Subject: Two-flavour countertop slush machine

Hello,

We supply bars and beach kiosks, and need a countertop slush machine with two clear bowls that freezes two drinks and serves them by the cup. Customers choose with their eyes, so the drink must show well even in a dark bar. We expect to sell 3,000 machines a year.

Each bowl should hold at least 8 litres of mix. Filled with 8 litres each at 25 °C, both should be ready within two hours in a room at 32 °C. Recipes start at 13 degrees Brix and vary in sugar. Staff want to set the thickness of each flavour and have it stay there, and to use either side for plain cold drink.

The machine gets 450 mm of counter width and 600 mm of depth, under a shelf at 950 mm. Two people carry it, so keep it under 55 kg empty. Our tallest cups are 250 mm. Power is one earthed 230 V, 50 Hz socket (CEE 7), from which we can spare 1 kW.

Serving is one-handed: no more than 25 N at the tap, which must shut when let go. Customers also tug at taps, so it must survive 100 N.

Every night the bowls, taps and anything else that traps drink must come off by hand, without tools. Staff also brush out the dust every week; fingers must not reach live or moving parts while they do. The counter is wet and sticky. EN 60335-1 applies, and so do the EU food-contact rules.

The maker builds catering appliances. It will not pay for separate left-hand and right-hand moulds.

Regards,
Purchasing, bar equipment

The designer's answer:

**What the brief asks of the machine**

Sixteen litres must go from 25 °C to about -2 °C with some 40 % ice: 16 kg x (3.8 x 27 + 0.4 x 334) kJ = 3.8 MJ, or 525 W over two hours. The other load cases are a stalled auger at its gearmotor's 8 N m and a 100 N tug on a tap.

**1. Bowls on top, cooling plant underneath**

The bowls lie side by side, 186 mm apart. A compressor is about 158 mm across. Behind the bowls it would make the machine 532 + 158 = 690 mm deep; beside them, 562 mm wide. Both break the limits. Underneath, it uses height that the cups need anyway: the spout ends 317 mm above the drip grid.

**2. Freeze from inside the bowl**

A cooled jacket round the bowl would hide the drink and tie the bowl to the refrigerant pipes. Instead a fixed stainless cylinder, 96 mm across and 296 mm long, reaches forward into a clear bowl that slides off over it. Inside it, 18 turns of 10 mm copper tube spring against the wall: 18 x 261 mm = 4.7 m. Foam fills the middle.

**3. One compressor, two valves**

A second compressor would add 16.5 kg to an estimated 48 kg and pass the 55 kg limit. One compressor therefore feeds both cylinders, each through its own solenoid valve and capillary. A bypass capillary feeds and cools the compressor while both valves are shut.

**4. An auger that scrapes and stirs**

An acetal ribbon of three turns runs 1 mm off the cylinder, scrapes off the ice and pushes it to the tap. Two T-section bars, 18 mm wide, join its turns. It is driven by a 12 mm shaft through the cylinder. At the 8 N m stall I estimate 64 MPa at the shaft's flats and 28 MPa in the auger, to be tested. A drive ring round the rear of the cylinder would need a running seal over 96 mm across; the shaft's silicone bell seal runs on about 32 mm.

The auger's nose turns in a steel ring in the bowl. Their chamfers catch 4.1 mm of misalignment, because the cylinder is held only at its rear. With the bowl off, I estimate that the nose hangs 2.9 mm low; this is to be measured.

**5. Measure thickness, not temperature**

Recipes with different sugar freeze at different temperatures, so a thermostat alone can't hold thickness. Stiff slush does turn the gearmotor's case backwards. The case may swing 4 degrees against a spring 70 mm below the shaft, and trips a microswitch that shuts that bowl's valve. The spring gives 5.5 N/mm and is pressed in 4.4 to 12.4 mm at the trip, so the setting runs from 1.7 to 4.8 N m over ten turns of a knob. For cold drink, a 0 to 12 °C thermostat joins the circuit.

**6. A tap that shuts itself**

A turned plug cock stays where the hand leaves it. I use a spring-loaded plunger with two O-rings, one below and one above a 20 x 12 mm port. Pulling the lever lifts it 17.2 mm and uncovers about 11 mm of the port's height. The spring is pressed in 27.6 mm when the tap is shut, and presses with 50 N shut and 81 N open. Open, the handle needs 81 x 24.6 / 132 = 15 N, plus seal friction.

A 100 N tug puts 100 x 132 / 30 = 440 N on the lifting pin at the end of its slots. The bowl's two slot walls, at least 3 mm thick, then bear 440 / (2 x 6 x 3) = 12 MPa. The lever is PA6 with 30 % glass.

**7. Bowl, tap, auger and seals come off by hand**

Two knobs release each bowl. Gasket, bell seal and auger then pull off forwards, and a circlip keeps the shaft in. Drawing one pin frees the plunger and spring. No cable ties the lid and its two lamps to the cabinet: bronze strips in it rest on two 12 V rods, so it simply lifts off. The deck catches condensate, and any leak that gets out along the shaft, and drains it into the tray.

**8. Dust out, fingers out**

Each side grille tilts out after one knob is undone. On the left most of the condenser lies bare for the brush; its top 31 mm and upper corners stay behind the panel and its lowest 20 mm behind the base pan's rim, and the opening must grow if the brush can't reach them. On the right a riveted steel guard with 8 mm slots stays in place.

**9. One mould for both sides**

Both bays use identical pieces. The side panel is the same from either end, so one moulding, turned half round, serves left and right.

**How the pieces are made**

- Frame, guard and metal panels: cut sheet, 1.5 mm galvanised or 0.8 mm stainless; where it is bent, the inside radius is one thickness.
- Housings, deck, trays and lid shell: moulded ABS with even walls of 2 to 2.5 mm, flame-retardant around the mains parts.
- Bowl: moulded clear copolyester, 3 mm thick. Its barrel widens to the rear and its hopper upward, so that the cores draw.
- Auger: moulded acetal in a split mould; each half turn must release sideways.
- Gasket and bell seal: moulded silicone.
- Shaft, bearings and pins: turned from bar.
- Pipes: bent copper with a bend radius of two diameters, brazed in lapped joints.

**Bought parts**

Compressor, condenser, foam collar, fan, valves, capillaries, drier, gearmotors, switches, thermostats, transformer, lamps, feet, knobs, O-rings and fixings.

**Order of assembly**

1. Fit feet, electrics, condenser, fan and compressor to the base pan, then the pipework.
2. Rivet on the uprights and the top pan.
3. On the bench, braze the tails into each coil, spring it into its cylinder, weld on the flange, test for leaks and pour the foam.
4. Fit front panel, decks, supports and evaporators. Braze the tails 130 mm below the top pan, away from the mouldings. Test, evacuate and charge.
5. Fit caps, rear bearings and shafts; lag the tails before the drives cover them; fit the drives; lag the other cold pipes; wire up.
6. Rivet on the guard, stick the foam collar round the condenser's front and close the panels.
7. Fit gaskets, seals, augers, bowls, lids and trays. Test earthing, tightness and freezing.

**Check against the brief**

- 8 litres a bowl: met, about 9 litres to the upper mark. A 10-litre batch would stand some 20 mm above it.
- 450 x 600 x 950 mm: met, 404 x 532 x 845 mm, and about 582 mm deep with a lever pulled.
- 55 kg: estimated at 48 kg; to be weighed.
- One socket, 1 kW: met by the ratings, 620 + 35 + 120 + 18 + 40 = 833 W.
- 250 mm cups: met, 317 mm.
- Two hours at 32 °C: to be tested. The compressor draws 620 W, so it must move at least 0.85 W of heat per watt, plus leakage. The condenser stands about 15 mm behind its panel, which alone would leave 2 x 280 + 250 = 810 mm of its edge open to returning warm air. A foam collar between its face and the frame closes most of this; small openings stay at the collar's lower ends and upper corners, as does a 6 mm slot under the condenser's fins, and some warm air may still return. The compressor is an R404A type, which EU F-gas rules bar from new self-contained refrigeration; it and the capillaries must first be changed for a permitted refrigerant.
- Thickness and cold drink: each bowl has its own settings, and the knob's thread holds the thickness; the trip torque is to be tested. Slush softer than the 1.7 N m setting can't be held; if a recipe needs it, the spring must be softer.
- 25 N at the tap: estimated at 21 N with friction; to be tested. It shuts by spring, whose last 50 N must overcome that friction. I put it at 6 N on the handle, or 6 x 132 / 24.6 = 32 N at the plunger, so a spring with 29 N shut would leave the plunger short of shut. Open, the handle needs (81 + 32) x 24.6 / 132 = 21 N, and staff must push the plunger in against 50 + 32 = 82 N after washing; this is to be tested too.
- 100 N tug: to be tested. I estimate 60 MPa in the lever and up to 110 MPa at sharp inner corners, which the mould must round.
- Visible drink: not shown. The bowls are clear and each lid has two 10 W lamps, but their light through a misted bowl has to be tried in a dark bar, and their heat measured at the lid's plate, 14 mm below.
- Washing without tools: met for bowl, tap, auger and seals; the fixed cylinder is wiped in place. Missed for the screwed-down deck, which catches leaked drink, and for the shaft tube, where a leak past the bell seal would stand below the rear bearing's bore. The deck needs a liner that lifts out, and the tube a drain and a way to rinse it.
- Weekly brushing and food contact: to be tested.
- Wet, sticky counter: the feet hold the base pan 38 mm above it; the splash test is still to come.
- 3,000 a year: tooling and cycle times have to be quoted.
- EN 60335-1: missed, and its other tests are still to be done. The lid has no interlock, so a hand can reach the auger, which turns at 32 rpm and can push with 8 / 0.076 = 105 N at its rim. Before release, lifting a lid or sliding its bowl off must be made to stop that auger and shut its valve. One switch in the feed of that bowl's auger switch would do both. How the lid works it, 69 mm above the support, out of the wet and with the lamps off too, has to be worked out. The model doesn't have this interlock.
- No left and right moulds: met.

The gearmotor's space is tight for its output, and the motor sits within 2 mm of the deck's wall. Its drawing must be confirmed before the bracket and cover are tooled, and the heating test must read that wall.

design.py (build123d, millimetres) builds the pieces and their assembly, and ends with product, the parts list, where each made piece names the folder of its shop programs. Its other words: bodies: what moves as one, the first standing still; joins: how the copies of a body hold; joints: a tree, each at 0 in the pose drawn; stops: copies that meet at the end of a range; loops: pins that close a linkage; followers: pushed along until they touch; springs: their two ends; cables: drawn only; order: each copy with the way it comes from, and how far; show: about six seconds of the product at work; yearly: how many are made in a year; spec: the ratings, loads, sizes and flows of such a product. Part 1 of 4:

FILE: design.py
"""Two-bowl slush machine, 230 V; each bowl holds 9 litres to its upper mark."""
from math import asin, cos, degrees, pi, radians, sin, sqrt, tan

from build123d import *


# Layout. Pieces of a bay have z = 0 on the auger's axis; the left bay is a copy of the right one.
PITCH, AXIS_Z, BAY_HALF = 186, 520, 92.8
WALL = 2.5  # of the mouldings
PILOT, CLEAR = 3.1, 4.5  # holes for 3.9 tapping screws and M4
SMALL_PILOT = 2.3  # for 2.9 tapping screws

# Frame and sheet panels
FRAME_X, FRAME_Y, BASE_Z, TOP_Z = 179, 185, 38, 392
STEEL, SKIN = 1.5, 0.8  # galvanised frame, stainless panels; each is bent at one thickness
BASE_RIM, BASE_FRONT, TOP_RIM, FLANGE_END = 28, 78, 18, 5.5
UPRIGHT_LEG, UPRIGHT_GAP, RIVET_D, RIVET_IN, RIVET_UP = 25, 3.5, 3.3, 14, 11
RIVET_RISE = 5  # the uprights' lower rivets stand higher, so that they pass over the feet's nuts while they are set
FEET = [(s * 167, y) for s in (-1, 1) for y in (-172, 154)]
FRONT_HALF, FRONT_EAR, LIP_Z, LIP, LIP_ANGLE, FRONT_TAB = 161, 167, 116, 11, 20, 20
FRONT_SCREWS = [(s * 130, -173) for s in (-1, 1)]
REAR_HALF, REAR_SCREWS = 158, [(s * 145, z) for s in (-1, 1) for z in (BASE_Z + RIVET_UP, TOP_Z - RIVET_UP)]
REAR_SLOT, REAR_GRID, CORD_AT, FUSE_AT = (56, 6), (72, 13, 4, 19), (132, 82), (104, 82)
BUSH_HOLE = (12.7, 11.4)  # round with two flats, for the cord's bush and the fuse holder
PLUG_D, PLUG_BODY, PLUG_RELIEF, PLUG_LONG, CORD_D = 39.5, 38, 24, 122, 7.2
GROMMET_AT, GROMMET_D = (70, 167), 16  # for the wires of each drive
MAIN_SWITCH, LIGHT_SWITCH, SWITCH_Z = (-19, 30.2, 22.2), (19, 30.2, 11.2), 367  # y and standard rocker cut-out
GUARD = [(127, 42, 3), (127, 334, 3), (48, 334, 3), (32, 292, 3)]  # behind the right grille
GUARD_SLOT, GUARD_GRID, GUARD_Z, GUARD_RIVETS = (56, 8), (60, 12, 4, 18), 178, [(100, BASE_Z + RIVET_UP), (60, 326)]
EARTH_STUDS = [(140, 125), (140, 98)]  # for the cord's earth core, and for the bonding wires

# Side panel and its grille, seen from the side: y, z
POST_X, POST_R, POST_RETURN, POST_Y, PANEL_Z = 186, 18, 159, 189, BASE_Z
STRIP_X, STRIP_Y, FIELD_Y, BELLY_X, BELLY_R = 182, (156, 165), 144, 194.5, 2200  # the vent strips slant out to the belly
VENT, VENT_Y, VENT_Z, VENT_PITCH, VENTS = (7, 35), 150.5, 94, 53, 6
RIB_Z = [45] + [VENT_Z + (i + 0.5) * VENT_PITCH + 2 for i in range(VENTS - 1)]
LOUVRE_Y, LOUVRE_Z, LOUVRE_RIM = (35, 141), (78, 384), (3, 7)  # the rims along arch and shield
SLAT_Z, SLAT_PITCH, SLAT_H, SLAT_IN, SLATS = 77.5, 12.8, (1.5, 4.5), (1, 6.5), 24  # height and depth under the belly, at lip and back
SKIRT_Z, SKIRT_ARCH = 393, 405
ARCH, ARCH_TOP = [(70, 40), (175, 28), (500, 21.5)], 327  # radius and angle of its arcs, from the crown down
SILL_Z, SILL_WAVE = 52, [(0, 4, "arc"), (16, 3), (65, 0, "arc")]
SHIELD, SHIELD_X, SHIELD_LEAN = [(0, 334, "arc"), (31, 332), (85, 350, "arc"), (136, 394), (136, 420)], 186, 3
BROW = [(0, 331.5, "arc"), (25, 329), (102, 377, 5), (0, 394, "arc")]
POCKET = [(0, 335.5, "arc"), (23, 332.5), (90, 373, 1.5), (0, 385.5, "arc")]
POCKET_FLOOR = [(0, 346, "arc"), (27, 341), (72, 374, 1.5), (0, 383.5, "arc")]
POCKET_STEPS = [(184 + 3.5 * i, 342 - 3.3 * i, 26 - i) for i in range(2)]  # x, z, half width
SIDE_SCREWS, GRILLE_KNOB_Z = [(s * 137, 55) for s in (-1, 1)], 309
TOP_SCREWS, TAB_HALF, TAB_Z = [(s * 20, 303) for s in (-1, 1)], 28, 295  # behind the grille, in a tab of the top pan
GRILLE_X, GRILLE_R, GRILLE_T, GRILLE_PLAY = 189, 3500, WALL, 0.6
GRILLE_TAB, GRILLE_TAB_Y, HATCH = (20, 5), 65, (4, 289)  # tabs in the sill; ledge and top of the opening behind the grille
SLOT_H, SLOT_PITCH, SLOT_Z, SLOTS, SLOT_MARGIN = 6, 12.1, 60.5, 21, 4
WEB_LINE = [(73, 40), (182, 28), (520, 8)]  # as the arch, hanging
WEB_Z, WEB_PITCH, WEB, WEBS = 56.3, 50.3, 4.5, 5

# Deck, z = 0 on the top pan
DECK_H, DECK_REAR, BASIN_HALF, BASIN_Y, BASIN_Z, DRAIN_HALF, DRAIN_Y = 41, 149, 62, -168, (13, 21), 29, -203
BASIN_REAR, BAFFLE = 137, (58, 14)  # it reaches under the flange and the rear bearing; the support's baffle in it: half width, depth
WAVE = [(-186, 48), (-172, 50), (-150, 46), (-118, 53), (-65, 43), (-8, 54), (36, DECK_H)]
DECK_SCREW, SUPPORT_SCREW_X, SUPPORT_SCREW_Y = (74, -172), 77, (57, 135)
KNOB_X, KNOB_Z = 64, 423

# Switch box, z = 0 in its middle
BOX_X, BOX_Z, BEZEL, BOX_DEEP = 96, 346, 3, 19
BOX_RIM = [(0, -34, "arc"), (53, -29, 7), (53, 18, 5), (37, 34, 5), (0, 32, "arc")]
BOX_MOUTH = [(0, -26, "arc"), (45, -23, 2), (45, 11, 2), (35, 17), (35, 24), (0, 24)]
FLAP, FLAP_PIVOT = 1.5, (1.5, 20)  # pivot: behind the panel's face, height
FLAP_RELIEF, FLAP_GRIP, FLAP_OPEN = 2.5, 5, 100  # its shoulders swing clear of the box; how far its grip stands out; where it meets the bezel
BOX_SWITCH_X, THERMOSTAT_X, CONTROL_Z, BOX_CUTOUT = (-28, -6), 23, -2, (13, 19.2)  # standard rocker cut-out

# Drip tray, y = 0 at its back, z = 0 on its rim
TRAY_X, TRAY_Z, TRAY_HALF, TRAY_NECK, TRAY_SHOULDER, TRAY_LONG, TRAY_WALL = 95.5, 79, 93.5, 63, 24, 124, 2
TRAY_ROWS = [(-53, 28, 3), (-30, 10, 2.2), (-4.5, 2, 1.5)]  # z; how far front and sides are drawn in
TRAY_BELLY, TRAY_BELLY_AT = [(0, 55), (28, 53), (57, 40), (73, 0)], (-63, -20)  # x, radius; y and z of its axis
HOOK_X, HOOK_W, HOOK_Z, TRAY_RIB_X = 28, 42, 3, 50
GRID_SLOT, GRID_FIRST, GRID_PITCH, GRID_SLOTS = 4.5, -16.5, 9.6, 10
FRONT_SLOT = (60, 2.5)
GRID_Y, ROSE_R, RAY_R, RAY_LONG, RAYS, RING_SLOTS, EYE_R = -63, 46, 33.5, 19, 20, (19, 13.5), 8

# Bowl
BOWL_WALL, BOWL_FRONT, BOWL_REAR, BARREL_R, COLLAR_R = 3, -228, 119, (85, 88.5), 90
RIM_Z, MAX_Z, MIN_Z = 232, 155, 80
HOPPER = [(30, 76.5, -209, 92, 40, 25), (MAX_Z - 3, 78.5, -217, 124, 40, 39), (RIM_Z, 80, -219, 127, 41, 41)]  # z, half width, ends, their radii
BARREL_RIBS = [[(-169, -13), (-30, 1, "arc"), (98, 7), (98, 11), (-30, 5, "arc"), (-169, -9)],
               [(-240, -5), (-222, -5), (-200, -1, "arc"), (-180, -4), (-180, -1), (-200, 2, "arc"), (-222, -2), (-240, -2)]]
RIB_LUG, TAP_FIN = (89, -227, -221.5, -9.5, -4), 26  # the front rib ends in lugs: x, then y and z from and to; top of the web behind the tap
FINGER_RIB, MARKS = (-159, 71, RIM_Z - 19, RIM_Z - 16), [(-205, MAX_Z), (-201, MIN_Z)]
SOCKET_R, SOCKET_Y, NOSE_RING = 11, (-230, -216), 13.7  # for the nose ring
TAP_Y, TAP_HALF, TAP_TOP, TAP_NECK, TAP_END, SPOUT_HALF = -252, 17, 17, -90, -124, 21.5
BORE_R, PORT, PORT_Z = (13.6, 14.5), (20, 12), -74.5
PIN_Z, ARM, PULL, PIN_D, LUG_X, EAR_AT = -28, 30, 35, 6, 13.8, (-286, 5)
FOOT_T, FOOT_HALF, FOOT_LOW, GUSSET = 4.3, 73, KNOB_Z - AXIS_Z - 9, (26, -84)  # the bowl's foot; its gussets: length, lowest z
PLUNGER_Z, PLUNGER_R, SEAL_Z, SEAL, SEAL_SQUEEZE = (-86.6, PIN_Z + 6.5), 12.2, (-83.5, -62), (24, 2.5), 0.3  # bottom and spring seat; O-rings: heights, size
TAP_SPRING, TAP_PRELOAD = (23.4, 1.8, TAP_TOP - 3 - PLUNGER_Z[1]), 27.6  # outside, wire, fitted length; 50 N shut and 81 N open

# Lever, about its pivot pin
LEVER_BARS, LEVER_EYE = [(42, 125, 139), (36, 90, 99)], (0, 110.5, 17, 5)  # grip and low bar: half width, foot, top
FORK, FORK_ARM, FORK_WEB, FORK_BACK, THUMB_R = [(19.5, 47, 3), (34.5, 92)], 5, 2.5, 15, 10.5
STEM_HALF, STEM_RIB, STEM_BACK, HUB_R, HUB_HALF, HOOD_END = 10, 3.5, 13, 13.5, 25, -5
PIN_LONG, PIN_NECK, PIN_HEAD = 2 * HUB_HALF + 2, 4.5, (6.5, 11)  # head: radius, height of its ball
PIN_GROOVE = (3.7, 2, 4)  # for O-ring 3.5 x 1.5: diameter, width, middle under the shoulder
PIN_LEAD, SLOT_PLAY = (7.2, 1.5), 0.3  # lead-in for that O-ring: diameter, depth; the lifting pin's play across its slot
LEVER_Y, HOOD, CHEEK_X = (2, 10), 3.5, TAP_HALF + 0.4

# Evaporator and auger
CYLINDER_D, CYLINDER_WALL, CYLINDER_Y, PLATE = 96, 1.5, (-176, 120), 3
CYLINDER_LONG = CYLINDER_Y[1] - CYLINDER_Y[0] - PLATE  # the end plate is welded on its end
FLANGE_R, BOLT_R, TUBE_D, TUBE_BORE, TUBE_END = 68, 61, 30, 23, 126
RING_THREAD, RING_AF, RING_HEAD, RING_LONG = 25, 32, 6, 14  # M25 x 1.5
SHAFT_D, SHAFT_PLAY, SHAFT_Y, FLATS, FLAT_LONG, SHAFT_CHAMFER = 12, 0.06, (-224, 174), 7, (31.5, 18), 1  # flats for the auger and the gearmotor
CLIP_Y, CLIP_GROOVE = TUBE_END + RING_HEAD + 0.3, (11.5, 1.1)  # for circlip DIN 471 12 x 1
COIL_D, COIL_WALL, COIL_Y, COIL_PITCH, COIL_TURNS = 10, 0.9, -161, 14, 18
TAIL_D, TAIL_WALL, TAIL_LEG, TAIL_IN = 8, 1, (22, -15), 6  # the coil's tails; their legs' x and z, and how far they reach into it
LAGGING, LAGGING_Z = 6, 250  # on the cold pipes: thickness, and where the tails' lagging ends
PIPE_Y, TAIL_X, KNEE_Z, TAIL_Z = 151, 50, -49, 262  # the coil's tails are brazed well below the mouldings
BULB_AT, BULB_D, BOND_AT = (0, -27), 7, (0, BOLT_R)  # the thermostat's pocket and the earth screw in the flange
AUGER_R, AUGER_PITCH, AUGER_Y, AUGER_TURNS, FLIGHT, HUB_Y, SPOKE_HALF = (CYLINDER_D / 2 + 1, 76), 100, -209, 3, 4, (-214, -194), 18
BAR_HALF, BAR_T = 9, 3.2  # the flange on the back of the auger's bars
CAP_R, CAP_T, CAP_SEAT, CAP_LONG, NOSE_D, NOSE_LEAD = 19, 4, 24, 16, 16, (2.5, 1.5)  # lead-in on the nose and in its ring
AUGER_HUB_R, AUGER_FLOAT, BELL_PRELOAD = 10, 1.2, 1.8  # the bell seal holds the auger on the nose ring; floating back only presses it harder
CAP_GROOVE, CAP_RINGS = (20.8, 2.8), (5.5, 11)  # for O-rings 20 x 2: diameter and width; middles under the head

# Rear support and drive
SUPPORT_Y, SEAM_Y, TOWER_Y, SEAT_R, SEAT_Y, FOOT_Y, FOOT_TOP = 120, 149, 132, 78, 104, 41, -64.5
FOOT_X, FOOT_NOSE, FOOT_STEP, FOOT_RIM = 65, 7, (4.5, 7), 1.5  # inner side; radius; the step under it: out, high; the gusset runs out as a rim
FRAME_RIB, CROSS_RIB, CROSS_RIB_Z = 2.2, 1.6, (-30, 10, 50)  # the support's ribs, at their roots
RIB_END, TIE_RISE = (SEAM_Y - 1, BASIN_REAR - 3), 5  # where side ribs and tie end; the tie falls to its middle and drips into the basin
SILL = TOP_Z + DECK_H - AXIS_Z
SHOULDER, TOWER = [(92.5, 41), (77, 72, "arc"), (44, 90)], (31, 155)
COVER_Y, BULGE_Y, BULGE = 189, 220, (82, -124, 36)
COVER_VENTS = [(-113, -103), (8, 23)]
GEARBOX_Y, GEARBOX_HALF, MOTOR, MOTOR_Z, SWING = (176, 196), 26, (62, 35), -75, 4  # motor: across, long
BRACKET_Y, ADJUSTER_Y, ADJUSTER_Z, ANCHOR_X, SPRING_LONG = 198, 208, -70, (-13, -9), 36
KNOB_D, KNOB_HUB, KNOB_LONG, KNOB_TRAVEL, FINGER = 30, 6.5, 14.5, 4, 11  # the thickness knob, its travel each way and the room beside it
THICKNESS_SPRING = (10, 1.5)  # outside, wire
COVER_SCREWS, TRIP_AT = [(s * 32, 0) for s in (-1, 1)], (GEARBOX_HALF + 12, -25)
NC_TAB, NO_TAB = 4.5, -1.5  # of the V3 microswitch
ROD_X, ROD_Y, ROD_D, ROD_LONG, ROD_THREAD, ROD_BOSS = 10, 141, 6, 98, 26, (TOWER[1] - 8.2, TOWER[1] - 0.2)  # M6
ROD_SLEEVE = (8, 0.97, 66)  # it leaves only the tip bare, inside the lid's skirt: outside, wall, length

# Lid, z = 0 on the bowl's rim
LID_Y, LID_RIM, LID_SKIRT, LID_FLANGE, LID_TAB = -46, (87, 181, 48), -8, 5.5, (28, 195)
LID_BODY = [(0, 73.5, 168, 35), (100, 63, 155, 33)]  # z, half width, half length, corner radius
LID_WAVE = [(14, 9), (38, 32), (68, 54), (96, 65), (130, 72), (180, 77)]
HANDLE_END, HANDLE_Z, HANDLE_HALF, LID_SCREW_Y = 133, (72, 93), (27, 18), 57
GROOVE_Y, GROOVE_PITCH, GROOVE_D, GROOVES = 86, 3.8, 2.4, 8
LID_WINDOW = [(114, 11, 4), (190, 9), (190, 55), (114, 49, 8)]
POST_TOP, POST_THREAD, HOLDER_Y, HOLDER_Z, LAMP_Z = 58, (4, 22), 76, 11, 26
STRIP, STRIP_TAIL, STRIP_HOLE, STRIP_SCREW_Y, STRIP_Z = (7, 48, 0.5), 6, 3.2, 149, LID_FLANGE - WALL
STRIP_KNEE, STRIP_BEND, STRIP_FREE, STRIP_R = 6, 4, 4, 2  # it slopes to the rod, which lifts it by 2.2
ROD_Z = RIM_Z + STRIP_Z - (ROD_Y - LID_Y - STRIP_SCREW_Y - STRIP_KNEE) * tan(radians(STRIP_BEND)) - ROD_LONG

# Cooling plant
COMPRESSOR_AT, COMPRESSOR_FEET, CONDENSER_X, CONDENSER_Y, FAN_AT = (78, -35), (110, 190), (-168, -118), (-125, 125), (-92, -10, 185)  # the condenser fills the opening behind the left grille
FLOOR_Z = BASE_Z + STEEL
CONDENSER_COLLAR = [(122, 316), (122, 58), (165, 58), (165, 362)], 7.9  # half its outline, y and z, clear of screws and nuts; thickness
COMPRESSOR_BOLTS = [(COMPRESSOR_AT[0] + i * COMPRESSOR_FEET[0] / 2, COMPRESSOR_AT[1] + j * COMPRESSOR_FEET[1] / 2) for i in (-1, 1) for j in (-1, 1)]
CONDENSER_SCREWS = [(CONDENSER_X[1] - 10, y) for y in (CONDENSER_Y[0] - 10, CONDENSER_Y[1] + 10)]
FAN_SCREWS = [(FAN_AT[0] + 50, FAN_AT[1] + s * 50) for s in (-1, 1)]
TRANSFORMER_AT, TRANSFORMER_SPAN, TERMINAL_AT, TERMINAL_SPAN = (-52, 112), 112, (70, 112), 72
PLANT_BOLTS = CONDENSER_SCREWS + FAN_SCREWS + [(x + s * span / 2, y) for (x, y), span in ((TRANSFORMER_AT, TRANSFORMER_SPAN), (TERMINAL_AT, TERMINAL_SPAN)) for s in (-1, 1)]
COIL_R = CYLINDER_D / 2 - CYLINDER_WALL - COIL_D / 2 + 0.04  # it springs out against the wall
COIL_OVER = degrees(asin(TAIL_IN / 2 / COIL_R))  # each end runs on past the top, over its tail
SUCTION_Z, LIQUID_Z, OUTLET_Z, HOT_Z, STUB_Z, SOCKET = 228, 116, 80, 356, 225, 8
VALVE_Z, DRIER_LONG = (146, 174, 196), 100  # inlet, middle, outlet
SUCTION_AT, DISCHARGE_AT, CHARGE_AT, INLET_AT = (110, 84), (50, 10), (78, -70), (-143, 10, 336)
HOT_LOOP_Y, SUCTION_LOOP = -85, (28, 340)  # these loops take the compressor's shake
PIPES = {  # outside diameter, wall, corners of the centre line
    "Suction branch": (10, 0.9, [(10, 0, 0), (PITCH / 2 - TAIL_X, 0, 0), (PITCH / 2 - TAIL_X, 0, TAIL_Z + SOCKET - SUCTION_Z)]),
    "Liquid branch": (6, 0.8, [(10, 0, 0), (PITCH / 2 + TAIL_X, 0, 0), (PITCH / 2 + TAIL_X, 0, VALVE_Z[0] - LIQUID_Z)]),
    "Suction line": (10, 0.9, [(0, PIPE_Y, SUCTION_Z + 10), (0, PIPE_Y, SUCTION_LOOP[1]), (0, *SUCTION_LOOP), (SUCTION_AT[0], *SUCTION_LOOP), (*SUCTION_AT, SUCTION_LOOP[1]), (*SUCTION_AT, STUB_Z - SOCKET)]),
    "Liquid line": (6, 0.8, [(CONDENSER_X[1] - SOCKET + DRIER_LONG, PIPE_Y, OUTLET_Z), (0, PIPE_Y, OUTLET_Z), (0, PIPE_Y, LIQUID_Z - 10)]),
    "Hot gas line": (6, 0.8, [(*DISCHARGE_AT, STUB_Z + 20 - SOCKET), (*DISCHARGE_AT, HOT_Z), (DISCHARGE_AT[0], HOT_LOOP_Y, HOT_Z), (INLET_AT[0], HOT_LOOP_Y, HOT_Z),
                              (*INLET_AT[:2], HOT_Z), (*INLET_AT[:2], INLET_AT[2] - SOCKET)]),
}
SIDES = (-1, 1)
CUT, KEEP = Mode.SUBTRACT, Mode.INTERSECT


# ---------------------------------------------------------------- sketching aids

def level(z):
    return Plane.XY.offset(z)


def front(y):
    return Plane.XZ.offset(-y)


def side(x):
    return Plane.YZ.offset(x)


def outline(points, plane=Plane.XY):
    """A face from corners (u, v), rounded corners (u, v, radius) and points (u, v, "arc") that an arc passes through."""
    edges, n = [], len(points)
    for i, p in enumerate(points):
        q, r = points[(i + 1) % n], points[(i + 2) % n]
        if p[-1] != "arc":
            edges.append(Edge.make_three_point_arc(p[:2], q[:2], r[:2]) if q[-1] == "arc" else Edge.make_line(p[:2], q[:2]))
    face = Face(Wire(edges))
    for p in points:
        if len(p) == 3 and p[2] != "arc":
            face = face.fillet_2d(p[2], [face.vertices().sort_by_distance((*p[:2], 0))[0]])
    return plane * face


def mirrored(half):
    """The whole of a symmetric outline, from its right half."""
    return [p for p in half if p[0] or p[-1] == "arc" or p[1] not in [q[1] for q in half if q[0]]] + [(-p[0], *p[1:]) for p in half[::-1] if p[0]]


def oblong(u0, u1, v0, v1, plane=Plane.XY, r=0):
    return outline([(u, v, r) if r else (u, v) for u, v in ((u0, v0), (u1, v0), (u1, v1), (u0, v1))], plane)


def oval(u, v, a, b, plane):
    return plane * (Pos(u, v) * Face(Wire([Edge.make_ellipse(a, b)])))


def inset(face, by):
    return Face(face.outer_wire().offset_2d(-by, kind=Kind.INTERSECTION)) if by else face


def lofted(*faces, ruled=True):
    return Solid.make_loft([f.outer_wire() for f in faces], ruled)


def prism(face, way, draft=0):
    """A face drawn along a vector; it narrows on the way by the draft angle."""
    if not draft:
        return Solid.extrude(face, way)
    return lofted(face, Pos(way) * inset(face, Vector(way).length * tan(radians(draft))))


def block(x0, x1, y0, y1, z0, z1):
    return prism(oblong(min(x0, x1), max(x0, x1), y0, y1, level(z0)), (0, 0, z1 - z0))


def peg(a, b, d, tip=None):
    """A cylinder or cone from point a to point b."""
    way = Vector(b) - Vector(a)
    plane = Plane(a, z_dir=way)
    return Solid.make_cone(d / 2, tip / 2, way.length, plane) if tip else Solid.make_cylinder(d / 2, way.length, plane)


def turned(points, axis=Axis.Y):
    """A profile of (radius, length) revolved about Y or Z."""
    return Solid.revolve(outline(points, Plane.XY if axis == Axis.Y else Plane.XZ), 360, axis)


def across(points, half):
    """A side view (y, z) drawn to both sides."""
    return prism(outline(points, side(-half)), (2 * half, 0, 0))


def pair(solid, plane=Plane.YZ):
    return [solid, solid.mirror(plane)]


def piece(builder):
    return builder.part.solid()

def centre_line(corners, radii):
    """Straights with a bend at each corner."""
    points, bends = [Vector(c) for c in corners], []
    for before, corner, after, r in zip(points, points[1:], points[2:], radii):
        a, b = (corner - before).normalized(), (after - corner).normalized()
        back = r * tan(radians(a.get_angle(b) / 2))
        bends.append(Edge.make_tangent_arc(corner - a * back, a, corner + b * back))
    edges, at = [], points[0]
    for arc in bends + [None]:
        to = arc @ 0 if arc else points[-1]
        edges += [Edge.make_line(at, to)] if (to - at).length > 0.01 else []
        if arc:
            edges.append(arc)
            at = arc @ 1
    return edges


def pipe(d, wall, edges):
    """Tube along a centre line; a rod, if it has no wall."""
    with BuildPart() as p:
        with BuildSketch(Plane(edges[0] @ 0, z_dir=edges[0] % 0)):
            Circle(d / 2)
            if wall:
                Circle(d / 2 - wall, mode=CUT)
        sweep(path=Wire(edges))
    return piece(p)

def bend(t, leg, angle=90, radius=None):
    """Section of a bend, of inner radius t as a rule, and its leg; the sheet comes from -u, between v = 0 and t."""
    inner = radius or t
    outer = inner + t

    def at(r, turn, on=0):
        a = radians(turn)
        return (r * sin(a) + on * cos(a), outer - r * cos(a) + on * sin(a))
    return [(0, 0), (*at(outer, angle / 2), "arc"), at(outer, angle), at(outer, angle, leg), at(inner, angle, leg), at(inner, angle), (*at(inner, angle / 2), "arc"), (0, t)]


# ---------------------------------------------------------------- cabinet

def pan(front_rim, rear_rim, side_rim, rivet_z=RIVET_UP):
    """A sheet with four flanges bent up, and the rivet holes for the uprights."""
    x, y = FRAME_X - 2 * STEEL, FRAME_Y - 2 * STEEL
    with BuildPart() as p:
        add(block(-x, x, -y, y, 0, STEEL))
        for turn, rim, reach, half in ((0, rear_rim, y, FRAME_X), (180, front_rim, y, FRAME_X), (90, side_rim, x, FRAME_Y), (270, side_rim, x, FRAME_Y)):
            add(Rot(0, 0, turn) * Pos(0, reach, 0) * across(bend(STEEL, rim - 2 * STEEL), half - FLANGE_END))
        for s in SIDES:
            add(peg((s * (FRAME_X - RIVET_IN), -200, rivet_z), (s * (FRAME_X - RIVET_IN), 200, rivet_z), RIVET_D), mode=CUT)
            add(peg((-200, s * (FRAME_Y - RIVET_IN), rivet_z), (200, s * (FRAME_Y - RIVET_IN), rivet_z), RIVET_D), mode=CUT)
        add([peg((u, y, RIVET_UP), (u, 200, RIVET_UP), PILOT) for u, _ in REAR_SCREWS[::2]], mode=CUT)
    return piece(p)


def guard_holes(place, pan_z):
    y, z = place
    return pair(peg((0, y, z - pan_z), (FRAME_X, y, z - pan_z), RIVET_D), Plane.XZ)


def make_base_pan():
    """Carries the cooling plant and the feet; the trays hang in its front flange."""
    with BuildPart() as p:
        add(pan(BASE_FRONT, BASE_RIM, BASE_RIM, RIVET_UP + RIVET_RISE))
        with BuildSketch():
            for places, d in ((FEET, 8.4), (COMPRESSOR_BOLTS, 6.6), (PLANT_BOLTS + EARTH_STUDS, CLEAR)):
                with Locations(*places):
                    Circle(d / 2)
        extrude(amount=STEEL, mode=CUT)
        add([peg((-200, y, z - BASE_Z), (200, y, z - BASE_Z), PILOT) for y, z in SIDE_SCREWS] + guard_holes(GUARD_RIVETS[0], BASE_Z), mode=CUT)
        with BuildSketch(front(-FRAME_Y)):  # slots for the trays' hooks
            with Locations(*[(b * TRAY_X + s * HOOK_X, TRAY_Z + HOOK_Z + 3.5 - BASE_Z) for b in SIDES for s in SIDES]):
                Rectangle(HOOK_W + 1, 7)
        extrude(amount=-STEEL, mode=CUT)
    return piece(p)


def make_top_pan():
    """Carries the decks; its side flanges hold the mains switches and the grilles' nuts."""
    deep = TOP_Z - TAB_Z
    with BuildPart() as p:
        add(pan(TOP_RIM, TOP_RIM, deep).mirror(Plane.XY))
        add(pair(across([(TAB_HALF, -deep), (150, -TOP_RIM), (200, -TOP_RIM), (200, -deep)], 200), Plane.XZ), mode=CUT)
        add(peg((-200, 0, GRILLE_KNOB_Z - TOP_Z), (200, 0, GRILLE_KNOB_Z - TOP_Z), 6.4), mode=CUT)  # M5 clinch nuts
        add([peg((-200, y, z - TOP_Z), (200, y, z - TOP_Z), PILOT) for y, z in TOP_SCREWS] + guard_holes(GUARD_RIVETS[1], TOP_Z), mode=CUT)
        with BuildSketch(side(FRAME_X)):
            for y, long, high in (MAIN_SWITCH, LIGHT_SWITCH):
                with Locations((y, SWITCH_Z - TOP_Z)):
                    Rectangle(long, high)
        extrude(amount=-STEEL, mode=CUT)
        with BuildSketch():
            with Locations(*FRONT_SCREWS):
                Circle(PILOT / 2)
            with Locations(*[(b * PITCH / 2, 0) for b in SIDES]):
                for x, y, d in ((TAIL_X, PIPE_Y, TAIL_D + 2 * LAGGING), (*GROMMET_AT, GROMMET_D), (*DECK_SCREW, PILOT),
                                (SUPPORT_SCREW_X, SUPPORT_SCREW_Y[0], PILOT), (SUPPORT_SCREW_X, SUPPORT_SCREW_Y[1], CLEAR)):
                    with Locations((x, y), (-x, y)):
                        Circle(d / 2)
        extrude(amount=-STEEL, mode=CUT)
    return piece(p)


def make_upright():
    half, rivet = (TOP_Z - BASE_Z - RIVET_RISE) / 2, RIVET_IN - STEEL
    with BuildPart() as p:  # its outer corner lies on the z axis
        with BuildSketch():
            add(outline([(0, 0, 2 * STEEL), (UPRIGHT_LEG, 0), (UPRIGHT_LEG, STEEL), (STEEL, STEEL, STEEL), (STEEL, UPRIGHT_LEG), (0, UPRIGHT_LEG)]))
        extrude(amount=half - UPRIGHT_GAP, both=True)
        for z in (half - RIVET_UP, RIVET_UP - half):
            add([peg((rivet, -1, z), (rivet, 3, z), RIVET_D), peg((-1, rivet, z), (3, rivet, z), RIVET_D)], mode=CUT)
    return piece(p)


def make_front_panel():
    top, face = TOP_Z - SKIN, -FRAME_Y - SKIN
    with BuildPart() as p:
        add(block(-FRONT_HALF, FRONT_HALF, face, -FRAME_Y, LIP_Z, top))
        add(block(-FRONT_EAR, FRONT_EAR, face, -FRAME_Y, LIP_Z + 3, TOP_Z - 2 * RIVET_UP))  # the side panels' posts hold these edges
        add(Pos(0, face, top) * Rot(90, 0, 0) * across(bend(SKIN, FRONT_TAB), POST_RETURN - 9).mirror(Plane.XY))  # tab that lies on the top pan
        add(Pos(0, -FRAME_Y, LIP_Z) * Rot(-90, 0, 0) * across(bend(SKIN, LIP, LIP_ANGLE), POST_RETURN - 1).mirror(Plane.XY))  # drip lip
        add([peg((x, y, TOP_Z), (x, y, TOP_Z + 1), CLEAR) for x, y in FRONT_SCREWS], mode=CUT)
        add(pair(prism(oblong(PITCH / 2 - DECK_SCREW[0] - 7, PITCH / 2 - DECK_SCREW[0] + 7, DECK_SCREW[1] - 7, 0, level(TOP_Z), 2), (0, 0, 1))), mode=CUT)  # room for the decks' feet
        add([Pos(s * BOX_X, 0, BOX_Z) * prism(inset(outline(mirrored(BOX_MOUTH), front(face)), -2.1), (0, SKIN, 0)) for s in SIDES], mode=CUT)
    return piece(p)


def make_rear_panel():
    with BuildPart() as p:
        with BuildSketch():
            add(oblong(-REAR_HALF, REAR_HALF, BASE_Z + 1, TOP_Z - 1, r=3))
            with Locations((0, (BASE_Z + TOP_Z) / 2 + 12)):
                with GridLocations(*REAR_GRID):
                    SlotOverall(*REAR_SLOT, mode=CUT)
            with Locations(*REAR_SCREWS):
                Circle(CLEAR / 2, mode=CUT)
            add([Pos(*q) * (Face(Wire.make_circle(BUSH_HOLE[0] / 2)) & oblong(-9, 9, -BUSH_HOLE[1] / 2, BUSH_HOLE[1] / 2)) for q in (CORD_AT, FUSE_AT)], mode=CUT)
        extrude(amount=SKIN)
    return piece(p)


def make_guard():
    """Keeps fingers from the compressor and the wiring when the right grille is off."""
    with BuildPart() as p:
        with BuildSketch():
            add(outline(mirrored(GUARD)))
            with Locations((0, GUARD_Z)):
                with GridLocations(*GUARD_GRID):
                    SlotOverall(*GUARD_SLOT, mode=CUT)
            with Locations(*[(s * y, z) for y, z in GUARD_RIVETS for s in SIDES]):
                Circle(RIVET_D / 2, mode=CUT)
        extrude(amount=STEEL)
    return piece(p)


def grille_seat(t):
    """All that lies t or more behind the grille's crowned face."""
    end = GRILLE_X - GRILLE_R + sqrt((GRILLE_R - t) ** 2 - POST_Y ** 2)
    return prism(outline([(150, -POST_Y), (end, -POST_Y), (GRILLE_X - t, 0, "arc"), (end, POST_Y), (150, POST_Y)]), (0, 0, TOP_Z))


def basket(arcs, t, top, way=-1):
    """Half a basket arch, t inside its line, from the crown at height top."""
    points, centre, turn = [], Vector(0, top + way * arcs[0][0]), 0
    for (r, angle), (after, _) in zip(arcs, arcs[1:] + arcs[-1:]):
        middle, end = (Vector(sin(radians(a)), -way * cos(radians(a))) for a in (turn + angle / 2 * (turn > 0), turn + angle))
        points += [(*tuple(centre + middle * (r - t))[:2], "arc"), tuple(centre + end * (r - t))[:2]]
        centre, turn = centre + end * (r - after), turn + angle
    return points


def arch(t, plane):
    """The grille's recess, t inside its edge."""
    *upper, (r, angle) = ARCH
    wave = [(y, SILL_Z + z + t, *arc) for y, z, *arc in SILL_WAVE]
    foot, *rest = basket(upper + [(r, angle - degrees(t / r))], t, ARCH_TOP)[::-1]
    return outline(mirrored(wave + [(*foot, 4 - min(t, 2))] + rest), plane)


def louvre_plan(t, x):
    """The louvres' opening, between the arch, the shield and the vent strip, grown by t."""
    arch_rim, shield_rim = LOUVRE_RIM
    field = oblong(LOUVRE_Y[0] - t, LOUVRE_Y[1] + t, LOUVRE_Z[0] - t, LOUVRE_Z[1] + t)
    return side(x) * (field - arch(t - arch_rim, Plane.XY) - inset(outline(mirrored(SHIELD)), t - shield_rim))


def louvre_room(t):
    return lofted(louvre_plan(t + 0.1, BELLY_X + 1), louvre_plan(t - 0.15, FRAME_X + 1))


def along_belly(section):
    """A section (x, z) drawn straight across the louvres' opening, tangent to the belly."""
    turn = degrees(asin(sum(LOUVRE_Y) / 2 / BELLY_R))
    return prism(outline(section, front(-80)), (0, 160, 0)).rotate(Axis((BELLY_X - BELLY_R, 0, 0), (0, 0, 1)), turn)


def shield_face(t):
    lean = radians(SHIELD_LEAN)
    return Plane((SHIELD_X + SKIRT_ARCH * tan(lean) - t, 0, 0), x_dir=(0, 1, 0), z_dir=(cos(lean), 0, sin(lean)))


def panel_body(t):
    """The side panel's outer form, t under its skin and open toward the frame."""
    end, lean, (slant, post) = POST_Y - t, 0.3, STRIP_Y
    plan = [(POST_RETURN - t, end), (POST_X - t, end - lean, POST_R - t), (POST_X - t, post + lean + t, 2.8 - t), (STRIP_X - t, post + t),
            (STRIP_X - t, slant - 0.3 * t), (BELLY_X - FIELD_Y ** 2 / (2 * BELLY_R) - t, FIELD_Y - 0.3 * t)]
    shield = prism(inset(outline(mirrored(SHIELD), side(SHIELD_X - 4)), 2.3 - t), (16, 0, 0), -30)
    mouth, floor = (plane * inset(outline(mirrored(o)), -t) for o, plane in ((POCKET, shield_face(-2)), (POCKET_FLOOR, side(FRAME_X + 0.5))))
    back = BELLY_X - SLAT_IN[1] + WALL - t
    louvres = louvre_room(t) & along_belly([(back, 0), (BELLY_X + 9, 0), (BELLY_X + 9, TOP_Z), (back, TOP_Z)]) if t else louvre_room(0)
    with BuildPart() as p:
        add(prism(outline(plan + [(BELLY_X - t, 0, "arc")] + [(q[0], -q[1], *q[2:]) for q in plan[::-1]], level(PANEL_Z - t)), (0, 0, SKIRT_ARCH - PANEL_Z + 2 * t)))
        add(shield.split(shield_face(t)), mode=CUT)
        if not t:
            add(shield_face(0.3) * prism(outline(mirrored(BROW)), (0, 0, 1.8), 45))
        add(lofted(floor, mouth), mode=CUT)
        add(lofted(arch(0.1 - t, side(FRAME_X + 2)), arch(-0.25 - t, side(BELLY_X + 1))) - grille_seat(GRILLE_T + t), mode=CUT)
        add(pair(louvres.solid(), Plane.XZ), mode=CUT)
        add([peg((FRAME_X + WALL - t, y, z), (BELLY_X, y, z), 9.5 + 2 * t, 10.3 + 2 * t) for y, z in SIDE_SCREWS + TOP_SCREWS], mode=CUT)
    return p.part


def sill_slots():
    half = GRILLE_TAB[0] / 2 + 0.5
    return pair(block(STRIP_X, GRILLE_X - 0.1, GRILLE_TAB_Y - half, GRILLE_TAB_Y + half, SILL_Z - 4, SILL_Z + 0.5), Plane.XZ)


def make_side_panel():
    """One moulding for both sides: corner posts, vent strips, a belly with louvres and the grille's arch, and a shield with the switches' pocket."""
    top, (lip, back), (ledge, high) = SKIRT_Z - 0.4, (BELLY_X - depth for depth in SLAT_IN), HATCH
    slat, room = along_belly([(back, 0), (lip, 0.1), (lip, SLAT_H[0]), (back, SLAT_H[1])]), louvre_room(1)
    with BuildPart() as p:
        add(panel_body(0))
        add(panel_body(WALL), mode=CUT)
        add(across(mirrored([(0, PANEL_Z), (200, PANEL_Z), (200, top), (FIELD_Y, top), (0, SKIRT_ARCH - 0.4, "arc")]), 200), mode=KEEP)
        add([s for i in range(SLATS) for s in pair((Pos(0, 0, SLAT_Z + i * SLAT_PITCH) * slat & room).solid(), Plane.XZ)])
        add(prism(arch(ledge, side(FRAME_X)), (15, 0, 0)) & block(0, 200, -150, 150, 0, high), mode=CUT)
        add(sill_slots(), mode=CUT)
        add(peg((GRILLE_X - GRILLE_T - 1, 0, GRILLE_KNOB_Z), (FRAME_X, 0, GRILLE_KNOB_Z), 11, 10.6))
        for x, z, half in POCKET_STEPS:
            add(prism(outline([(-half, z - 5), (0, z - 1.5, "arc"), (half, z - 5), (half, z - 2.5), (0, z + 1.3, "arc"), (-half, z - 2.5)], side(x - 2)), (3.2, 0, 0)))
        add([peg((FRAME_X - 1, y, z), (BELLY_X, y, z), d) for y, z, d in [(*q, CLEAR) for q in SIDE_SCREWS + TOP_SCREWS] + [(0, GRILLE_KNOB_Z, 5.5)]], mode=CUT)
        add([prism(oblong(y - VENT[0] / 2, y + VENT[0] / 2, z - VENT[1] / 2, z + VENT[1] / 2, side(FRAME_X)), (12, 0, 0), -1)
             for y in (-VENT_Y, VENT_Y) for z in (VENT_Z + i * VENT_PITCH for i in range(VENTS))], mode=CUT)
        add([prism(oblong(s * (STRIP_Y[0] - 2), s * (STRIP_Y[1] + 1.5), z - 1, z + 1, side(STRIP_X - 0.5)), (2.8, 0, 0), 2) for s in SIDES for z in RIB_Z])
    return piece(p)


def make_grille():
    """A crowned moulding. Two tabs stand in the side panel's sill, and one knob holds its top; without the knob it tilts open."""
    lower, upper = (basket(WEB_LINE, s * WEB / 2, 0, 1) for s in SIDES)
    web = outline(mirrored(lower)) - outline(mirrored(upper + [(upper[-1][0], ARCH_TOP)]))
    sag = FIELD_Y ** 2 / (2 * GRILLE_R)
    crown = Edge.make_bezier((GRILLE_X - sag, -FIELD_Y, 0), (GRILLE_X + sag, 0, 0), (GRILLE_X - sag, FIELD_Y, 0))
    with BuildSketch() as slots:
        add([oblong(-150, 150, z, z + SLOT_H) for z in (SLOT_Z + i * SLOT_PITCH for i in range(SLOTS))])
        add(arch(SLOT_MARGIN, Plane.XY), mode=KEEP)
        with Locations(*[(0, WEB_Z + i * WEB_PITCH) for i in range(WEBS)]):  # curved webs cross the slots
            add(web, mode=CUT)
        with Locations((0, GRILLE_KNOB_Z)):
            Circle(11, mode=CUT)
    with BuildPart() as p:
        with BuildSketch(side(STRIP_X)):
            add(arch(GRILLE_PLAY, Plane.XY))
            with Locations(*[(s * GRILLE_TAB_Y, SILL_Z - GRILLE_TAB[1] / 2 + 1) for s in SIDES]):
                RectangleRounded(GRILLE_TAB[0], GRILLE_TAB[1] + 6, 2)
            add([f for f in slots.faces() if f.area > 15], mode=CUT)
            with Locations((0, GRILLE_KNOB_Z)):
                Circle(2.75, mode=CUT)
        extrude(amount=10)
        add(prism(Face.extrude(crown, (-GRILLE_T, 0, 0)), (0, 0, ARCH_TOP)), mode=KEEP)
    return piece(p)


def deck_plan(t, z):
    return outline(mirrored([(0, t - POST_Y), (BAY_HALF - t, t - POST_Y, POST_R - t), (BAY_HALF - t, DECK_REAR - t), (0, DECK_REAR - t)]), level(z))


def deck_body(t):
    """The deck's outer form, t under its skin and open below."""
    low = SKIRT_Z - TOP_Z - t
    floor = across([(-220, BASIN_Z[0] - t), (BASIN_REAR + 5, BASIN_Z[1] - t), (BASIN_REAR + 5, 60), (-220, 60)], 100)
    basin = mirrored([(0, -215), (DRAIN_HALF - WALL + t, -215), (DRAIN_HALF - WALL + t, BASIN_Y - t), (BASIN_HALF + t, BASIN_Y - t, 8 + t), (BASIN_HALF + t, BASIN_REAR + t, 4 + t), (0, BASIN_REAR + t)])
    with BuildPart() as p:
        add(prism(deck_plan(t, low), (0, 0, DECK_H - t - low), 0.7))
        add(prism(outline(basin, level(DECK_H + 1)), (0, 0, -40), 1) & floor, mode=CUT)
        add(prism(oblong(-BASIN_HALF - t, BASIN_HALF + t, BASIN_REAR + WALL + 0.3 - t, 170, level(-5)), (0, 0, 50), -0.7), mode=CUT)  # way for motor and pipes
        add([peg((s * DECK_SCREW[0], DECK_SCREW[1], WALL - t), (s * DECK_SCREW[0], DECK_SCREW[1], DECK_H + 1), 10.2 + 2 * t, 11 + 2 * t) for s in SIDES], mode=CUT)
    return p.part


def make_deck():
    """Catches the condensate of bowl and flange, and any leak along the shaft, and drains it forward into the tray."""
    low = SKIRT_Z - TOP_Z
    rim = prism(deck_plan(0, low), (0, 0, 60), 0.7) - prism(deck_plan(WALL + 0.2, DECK_H - 2), (0, 0, 25), -0.7)
    crest = Wire([Edge.make_spline([(-100, y, z) for y, z in WAVE]), *Wire.make_polygon([(-100, *WAVE[-1]), (-100, WAVE[-1][0], DECK_H - 1), (-100, WAVE[0][0], DECK_H - 1), (-100, *WAVE[0])], close=False).edges()])
    spout = prism(oblong(-DRAIN_HALF, DRAIN_HALF, DRAIN_Y, WALL - POST_Y, level(BASIN_Z[0] - 2), 3), (0, 0, 9), 1)
    with BuildPart() as p:
        add(deck_body(0))
        add(deck_body(WALL), mode=CUT)
        add(rim & prism(Face(crest), (200, 0, 0)))
        add(spout - prism(oblong(WALL - DRAIN_HALF, DRAIN_HALF - WALL, DRAIN_Y + WALL, -170, level(30)), (0, 0, BASIN_Z[0] + 0.5 - 30), 1))
        add(peg((0, DRAIN_Y + 6, 0), (0, DRAIN_Y + 6, 20), 5), mode=CUT)  # condensate drips into the tray
        add(pair(prism(outline([(-FIELD_Y, low), (0, SKIRT_ARCH - TOP_Z, "arc"), (FIELD_Y, low), (FIELD_Y, -1), (-FIELD_Y, -1)], side(BAY_HALF - 4)), (6, 0, 0))), mode=CUT)
        for s in SIDES:
            x, z = s * KNOB_X, KNOB_Z - TOP_Z
            add(prism(outline([(x - 5.5, DECK_H - 1), (x - 5, z), (x, z - 5, "arc"), (x + 5, z), (x + 5.5, DECK_H - 1)], front(1.5 - POST_Y)), (0, 10, 0)))
            add(prism(oblong(x - 6, x + 6, -POST_Y - 0.6, 2 - POST_Y, level(low)), (0, 0, z + 6 - low), 0.6))  # the bowl's foot is clamped on this pad
            add(peg((x, -200, z), (x, 10 - POST_Y, z), 6), mode=CUT)  # M5 insert
            add(prism(oblong(x - 3.5, x + 3.5, 3.2 - POST_Y, 9.5 - POST_Y, level(DECK_H), 1), (0, 0, -4.5), 3), mode=CUT)
            add(peg((s * DECK_SCREW[0], DECK_SCREW[1], 0), (s * DECK_SCREW[0], DECK_SCREW[1], low + 0.5), 13))
            add(peg((s * DECK_SCREW[0], DECK_SCREW[1], -1), (s * DECK_SCREW[0], DECK_SCREW[1], 5), CLEAR), mode=CUT)
            for y in SUPPORT_SCREW_Y:
                x = s * SUPPORT_SCREW_X
                add(peg((x, y, 0), (x, y, DECK_H - 1), 9, 10))
                add(peg((x, y, 0), (x, y, DECK_H), CLEAR + 0.9, CLEAR), mode=CUT)
    return piece(p)


def box_mouth(t, y):
    return inset(outline(mirrored(BOX_MOUTH), front(y)), -t)

def make_switch_box():
    """Snaps into the front panel and holds one bowl's two switches and thermostat."""
    with BuildPart() as p:  # y = 0 on the front panel's face
        add(prism(outline(mirrored(BOX_RIM), front(0)), (0, -BEZEL, 0), 25))
        add(prism(box_mouth(2, 0), (0, BOX_DEEP, 0), 1))
        add(prism(box_mouth(0, -BEZEL), (0, BEZEL + BOX_DEEP - 2, 0), 1), mode=CUT)
        add(pair(prism(outline([(46.5, SKIN + 0.05), (47.6, SKIN + 0.05), (46.5, 7)], level(-10)), (0, 0, 12))))  # barbs behind the panel
        add(prism(oblong(-14, 14, -27, -23.5, front(BOX_DEEP - 1)), (0, FLAP + 1 - BEZEL - BOX_DEEP + 1, 0), 1))  # the flap falls on this ledge
        add(prism(oval(0, -27, 9, 5, front(-BEZEL)), (0, 1.5, 0)), mode=CUT)  # finger notch
        add(peg((-60, *FLAP_PIVOT), (60, *FLAP_PIVOT), 2.8), mode=CUT)
        with BuildSketch(front(BOX_DEEP)):
            with Locations(*[(x, CONTROL_Z) for x in BOX_SWITCH_X]):
                Rectangle(*BOX_CUTOUT)
            with Locations((THERMOSTAT_X, CONTROL_Z)):
                Circle(5.1)
        extrude(amount=2, mode=CUT)
    return piece(p)


def make_flap():
    """Its pins spring into the switch box; it falls shut by its weight."""
    y, z = FLAP_PIVOT
    face, half = 1 - BEZEL, BOX_MOUTH[3][0] - 0.8
    edge = [(q[0], q[1] - FLAP_RELIEF, *q[2:]) if i in (2, 3) else q for i, q in enumerate(BOX_MOUTH)]
    with BuildPart() as p:
        add(prism(inset(outline(mirrored(edge), front(face)), 0.8), (0, FLAP, 0)) & block(-60, 60, -9, 9, -40, z + 1.5))
        add(pair(prism(outline([(face + 1, z - 2), (y + 2, z - 1.9), (y + 2, z + 1.35), (face + 1, z + 1.45)], side(half - 2)), (1.9, 0, 0))))
        add(pair(peg((half - 1, y, z), (half + 2.7, y, z), 2.55)))
        add(lofted(oval(0, -20.5, 9, 4, front(face + 0.5)), oval(0, -20.5, 8.6, 3.7, front(face - FLAP_GRIP))))  # finger grip
        add(lofted(oval(0, -20.5, 7.5, 2.5, front(face + FLAP)), oval(0, -20.5, 7.1, 2.2, front(face + FLAP - FLAP_GRIP))), mode=CUT)
    return piece(p)


def tray_plan(t, z, drawn=0, narrow=0):
    half, neck, nose = TRAY_HALF - narrow - t, TRAY_NECK - narrow - t, drawn + t - TRAY_LONG
    return outline(mirrored([(0, nose, "arc"), (half, nose + 11, 17 - t), (half, -TRAY_SHOULDER - narrow - t, 9 - t), (neck, -TRAY_SHOULDER - narrow - t, 2 + t), (neck, -narrow - t, 6 - t), (0, -narrow - t)]), level(z))


def tray_body(t):
    """The tray's outer form, t under its skin and open above."""
    (_, deep), near, far, (end, _) = TRAY_BELLY
    profile = [(t - end, 0), (-far[0], far[1] - t, "arc"), (-near[0], near[1] - t), (0, deep - t, "arc"), (near[0], near[1] - t), (far[0], far[1] - t, "arc"), (end - t, 0)]
    with BuildPart() as p:
        add(lofted(*[tray_plan(t, z + t * (i == 0), *drawn) for i, (z, *drawn) in enumerate(TRAY_ROWS)], ruled=False))
        add(Pos(0, *TRAY_BELLY_AT) * Solid.revolve(outline(profile), -180, Axis.X))
    return p.part


def make_tray():
    """Hangs by two hooks in the base pan."""
    with BuildPart() as p:
        add(tray_body(0))
        add(prism(tray_plan(0, -4.5), (0, 0, 4.5), 1))
        add(pair(prism(oblong(TRAY_RIB_X - 1.2, TRAY_RIB_X + 1.2, -3.2, -0.05, level(-4.5)), (0, 0, -30), 0.6)))  # these ribs lean on the base pan
        add([tray_body(TRAY_WALL), prism(tray_plan(TRAY_WALL + 1.5, -4.5, 0.5), (0, 0, 3), -1), prism(tray_plan(TRAY_WALL, -WALL), (0, 0, 3))], mode=CUT)
        hook = [(-2, -1), (-1.8, 9), (-0.2, 9), (-0.1, HOOK_Z + 2), (4, HOOK_Z + 2), (4, HOOK_Z - 4), (2, HOOK_Z - 4), (STEEL + 0.2, HOOK_Z), (-0.1, HOOK_Z), (-0.1, -1)]
        add(pair(Pos(HOOK_X, 0, 0) * across(hook, HOOK_W / 2) & prism(oblong(HOOK_X - HOOK_W / 2, HOOK_X + HOOK_W / 2, -9, 9, level(-1)), (0, 0, 14), 1)))
    return piece(p)


def make_grid():
    with BuildSketch() as rose:
        with PolarLocations(RAY_R, RAYS):
            SlotOverall(RAY_LONG, GRID_SLOT)
        for r in RING_SLOTS:
            for a in range(10, 360, 90):
                add(outline([(q * cos(radians(b)), q * sin(radians(b)), *arc) for q, b, *arc in
                             ((r - 1.3, a), (r + 1.3, a), (r + 1.3, a + 35, "arc"), (r + 1.3, a + 70), (r - 1.3, a + 70), (r - 1.3, a + 35, "arc"))]))
        Circle(EYE_R)
    with BuildSketch() as slots:
        for i in range(GRID_SLOTS):
            with Locations((0, GRID_FIRST - i * GRID_PITCH)):
                SlotOverall(2 * ((TRAY_NECK if i < 2 else TRAY_HALF) - 9), GRID_SLOT)
        with Locations((0, GRID_Y)):
            Circle(ROSE_R, mode=CUT)
            add(rose.sketch)
        with Locations((0, GRID_FIRST - GRID_SLOTS * GRID_PITCH)):
            SlotOverall(*FRONT_SLOT)
    with BuildPart() as p:
        with BuildSketch():
            add(tray_plan(TRAY_WALL + 0.3, 0))
            add(slots.sketch, mode=CUT)
        extrude(amount=WALL)
    return piece(p)


# ---------------------------------------------------------------- bowl and tap

def hopper_plan(z, half, y0, y1, r0, r1, t=0):
    return outline(mirrored([(0, y0 + t), (half - t, y0 + t, r0 - t), (half - t, y1 - 6 - t, r1 - t), (0, y1 - t, "arc")]), level(z))


def hopper(t, past=0):
    return lofted(*[hopper_plan(z + past * (z == RIM_Z), *rest, t) for z, *rest in HOPPER])


def hopper_dent(t):
    return peg((0, -252, 70), (0, -257.5, MAX_Z + 10), 2 * (46 + t), 2 * (39.5 + t))


def ridged(y):  # the face falls back 1 degree to each side for draft
    """All that lies behind a front face at y."""
    return prism(outline(mirrored([(0, y), (100, y + 2), (100, 200)]), level(-100)), (0, 0, 200))


def barrel(t, past=0):
    """The barrel's outer form, t under its skin."""
    return turned([(0, BOWL_FRONT + t - 1.5), (BARREL_R[0] - t, BOWL_FRONT + t - 1.5, 8 - t), (BARREL_R[1] - t, SEAT_Y - 4), (COLLAR_R - t - 0.2, SEAT_Y),
                   (COLLAR_R - t, BOWL_REAR + past), (0, BOWL_REAR + past)]) & ridged(BOWL_FRONT + t - 1)


def bowl_front(t):
    """The nose boss and the sump behind the tap."""
    sump = outline([(-50 + t, -33 - t, 3), (0, t - 84.5, "arc"), (50 - t, -33 - t, 3), (0, -32 - t)], front(BOWL_FRONT + 5))
    return [s & ridged(SOCKET_Y[0] - BOWL_WALL + t) for s in (peg((0, BOWL_FRONT + 5, 0), (0, BOWL_FRONT - 7, 0), 2 * (24 - t), 2 * (22 - t)), prism(sump, (0, -12, 0), 3))]


def bowl_body(t, past=0):
    with BuildPart() as p:
        add(hopper(t, past))
        add(hopper_dent(t), mode=CUT)
        add([barrel(t, past), *bowl_front(t)])
    return p.part


def tap_plan(half, z):
    """The tap's section: a rounded square whose front and back are ridged for draft."""
    return outline(mirrored([(0, TAP_Y - half - 0.2), (half, TAP_Y - half + 0.2, half - 2.5), (half, TAP_Y + half - 0.2, half - 2.5), (0, TAP_Y + half + 0.2)]), level(z))


def tap_bore():
    return Pos(0, TAP_Y, 0) * turned([(0, TAP_TOP - 3), (BORE_R[0], TAP_TOP - 3), (BORE_R[1], TAP_NECK), (SPOUT_HALF - 2.5, TAP_END), (0, TAP_END)], Axis.Z)


def lift_slot():
    """The arc that the lifting pin runs in; its ends stop the lever."""
    short = degrees((SLOT_PLAY - 0.1) / 2 / ARM)
    with BuildSketch(side(-30)) as slot:
        with BuildLine():
            arc = CenterArc((TAP_Y - ARM, PIN_Z), ARM, short, PULL - 2 * short)
        SlotArc(arc, PIN_D + SLOT_PLAY)
    return prism(slot.sketch.face(), (60, 0, 0))


def foot_back(z):
    """The bowl's foot leans with the deck's pad."""
    return (-POST_Y - 0.6 + (z + AXIS_Z - SKIRT_Z) * tan(radians(0.6)), z)
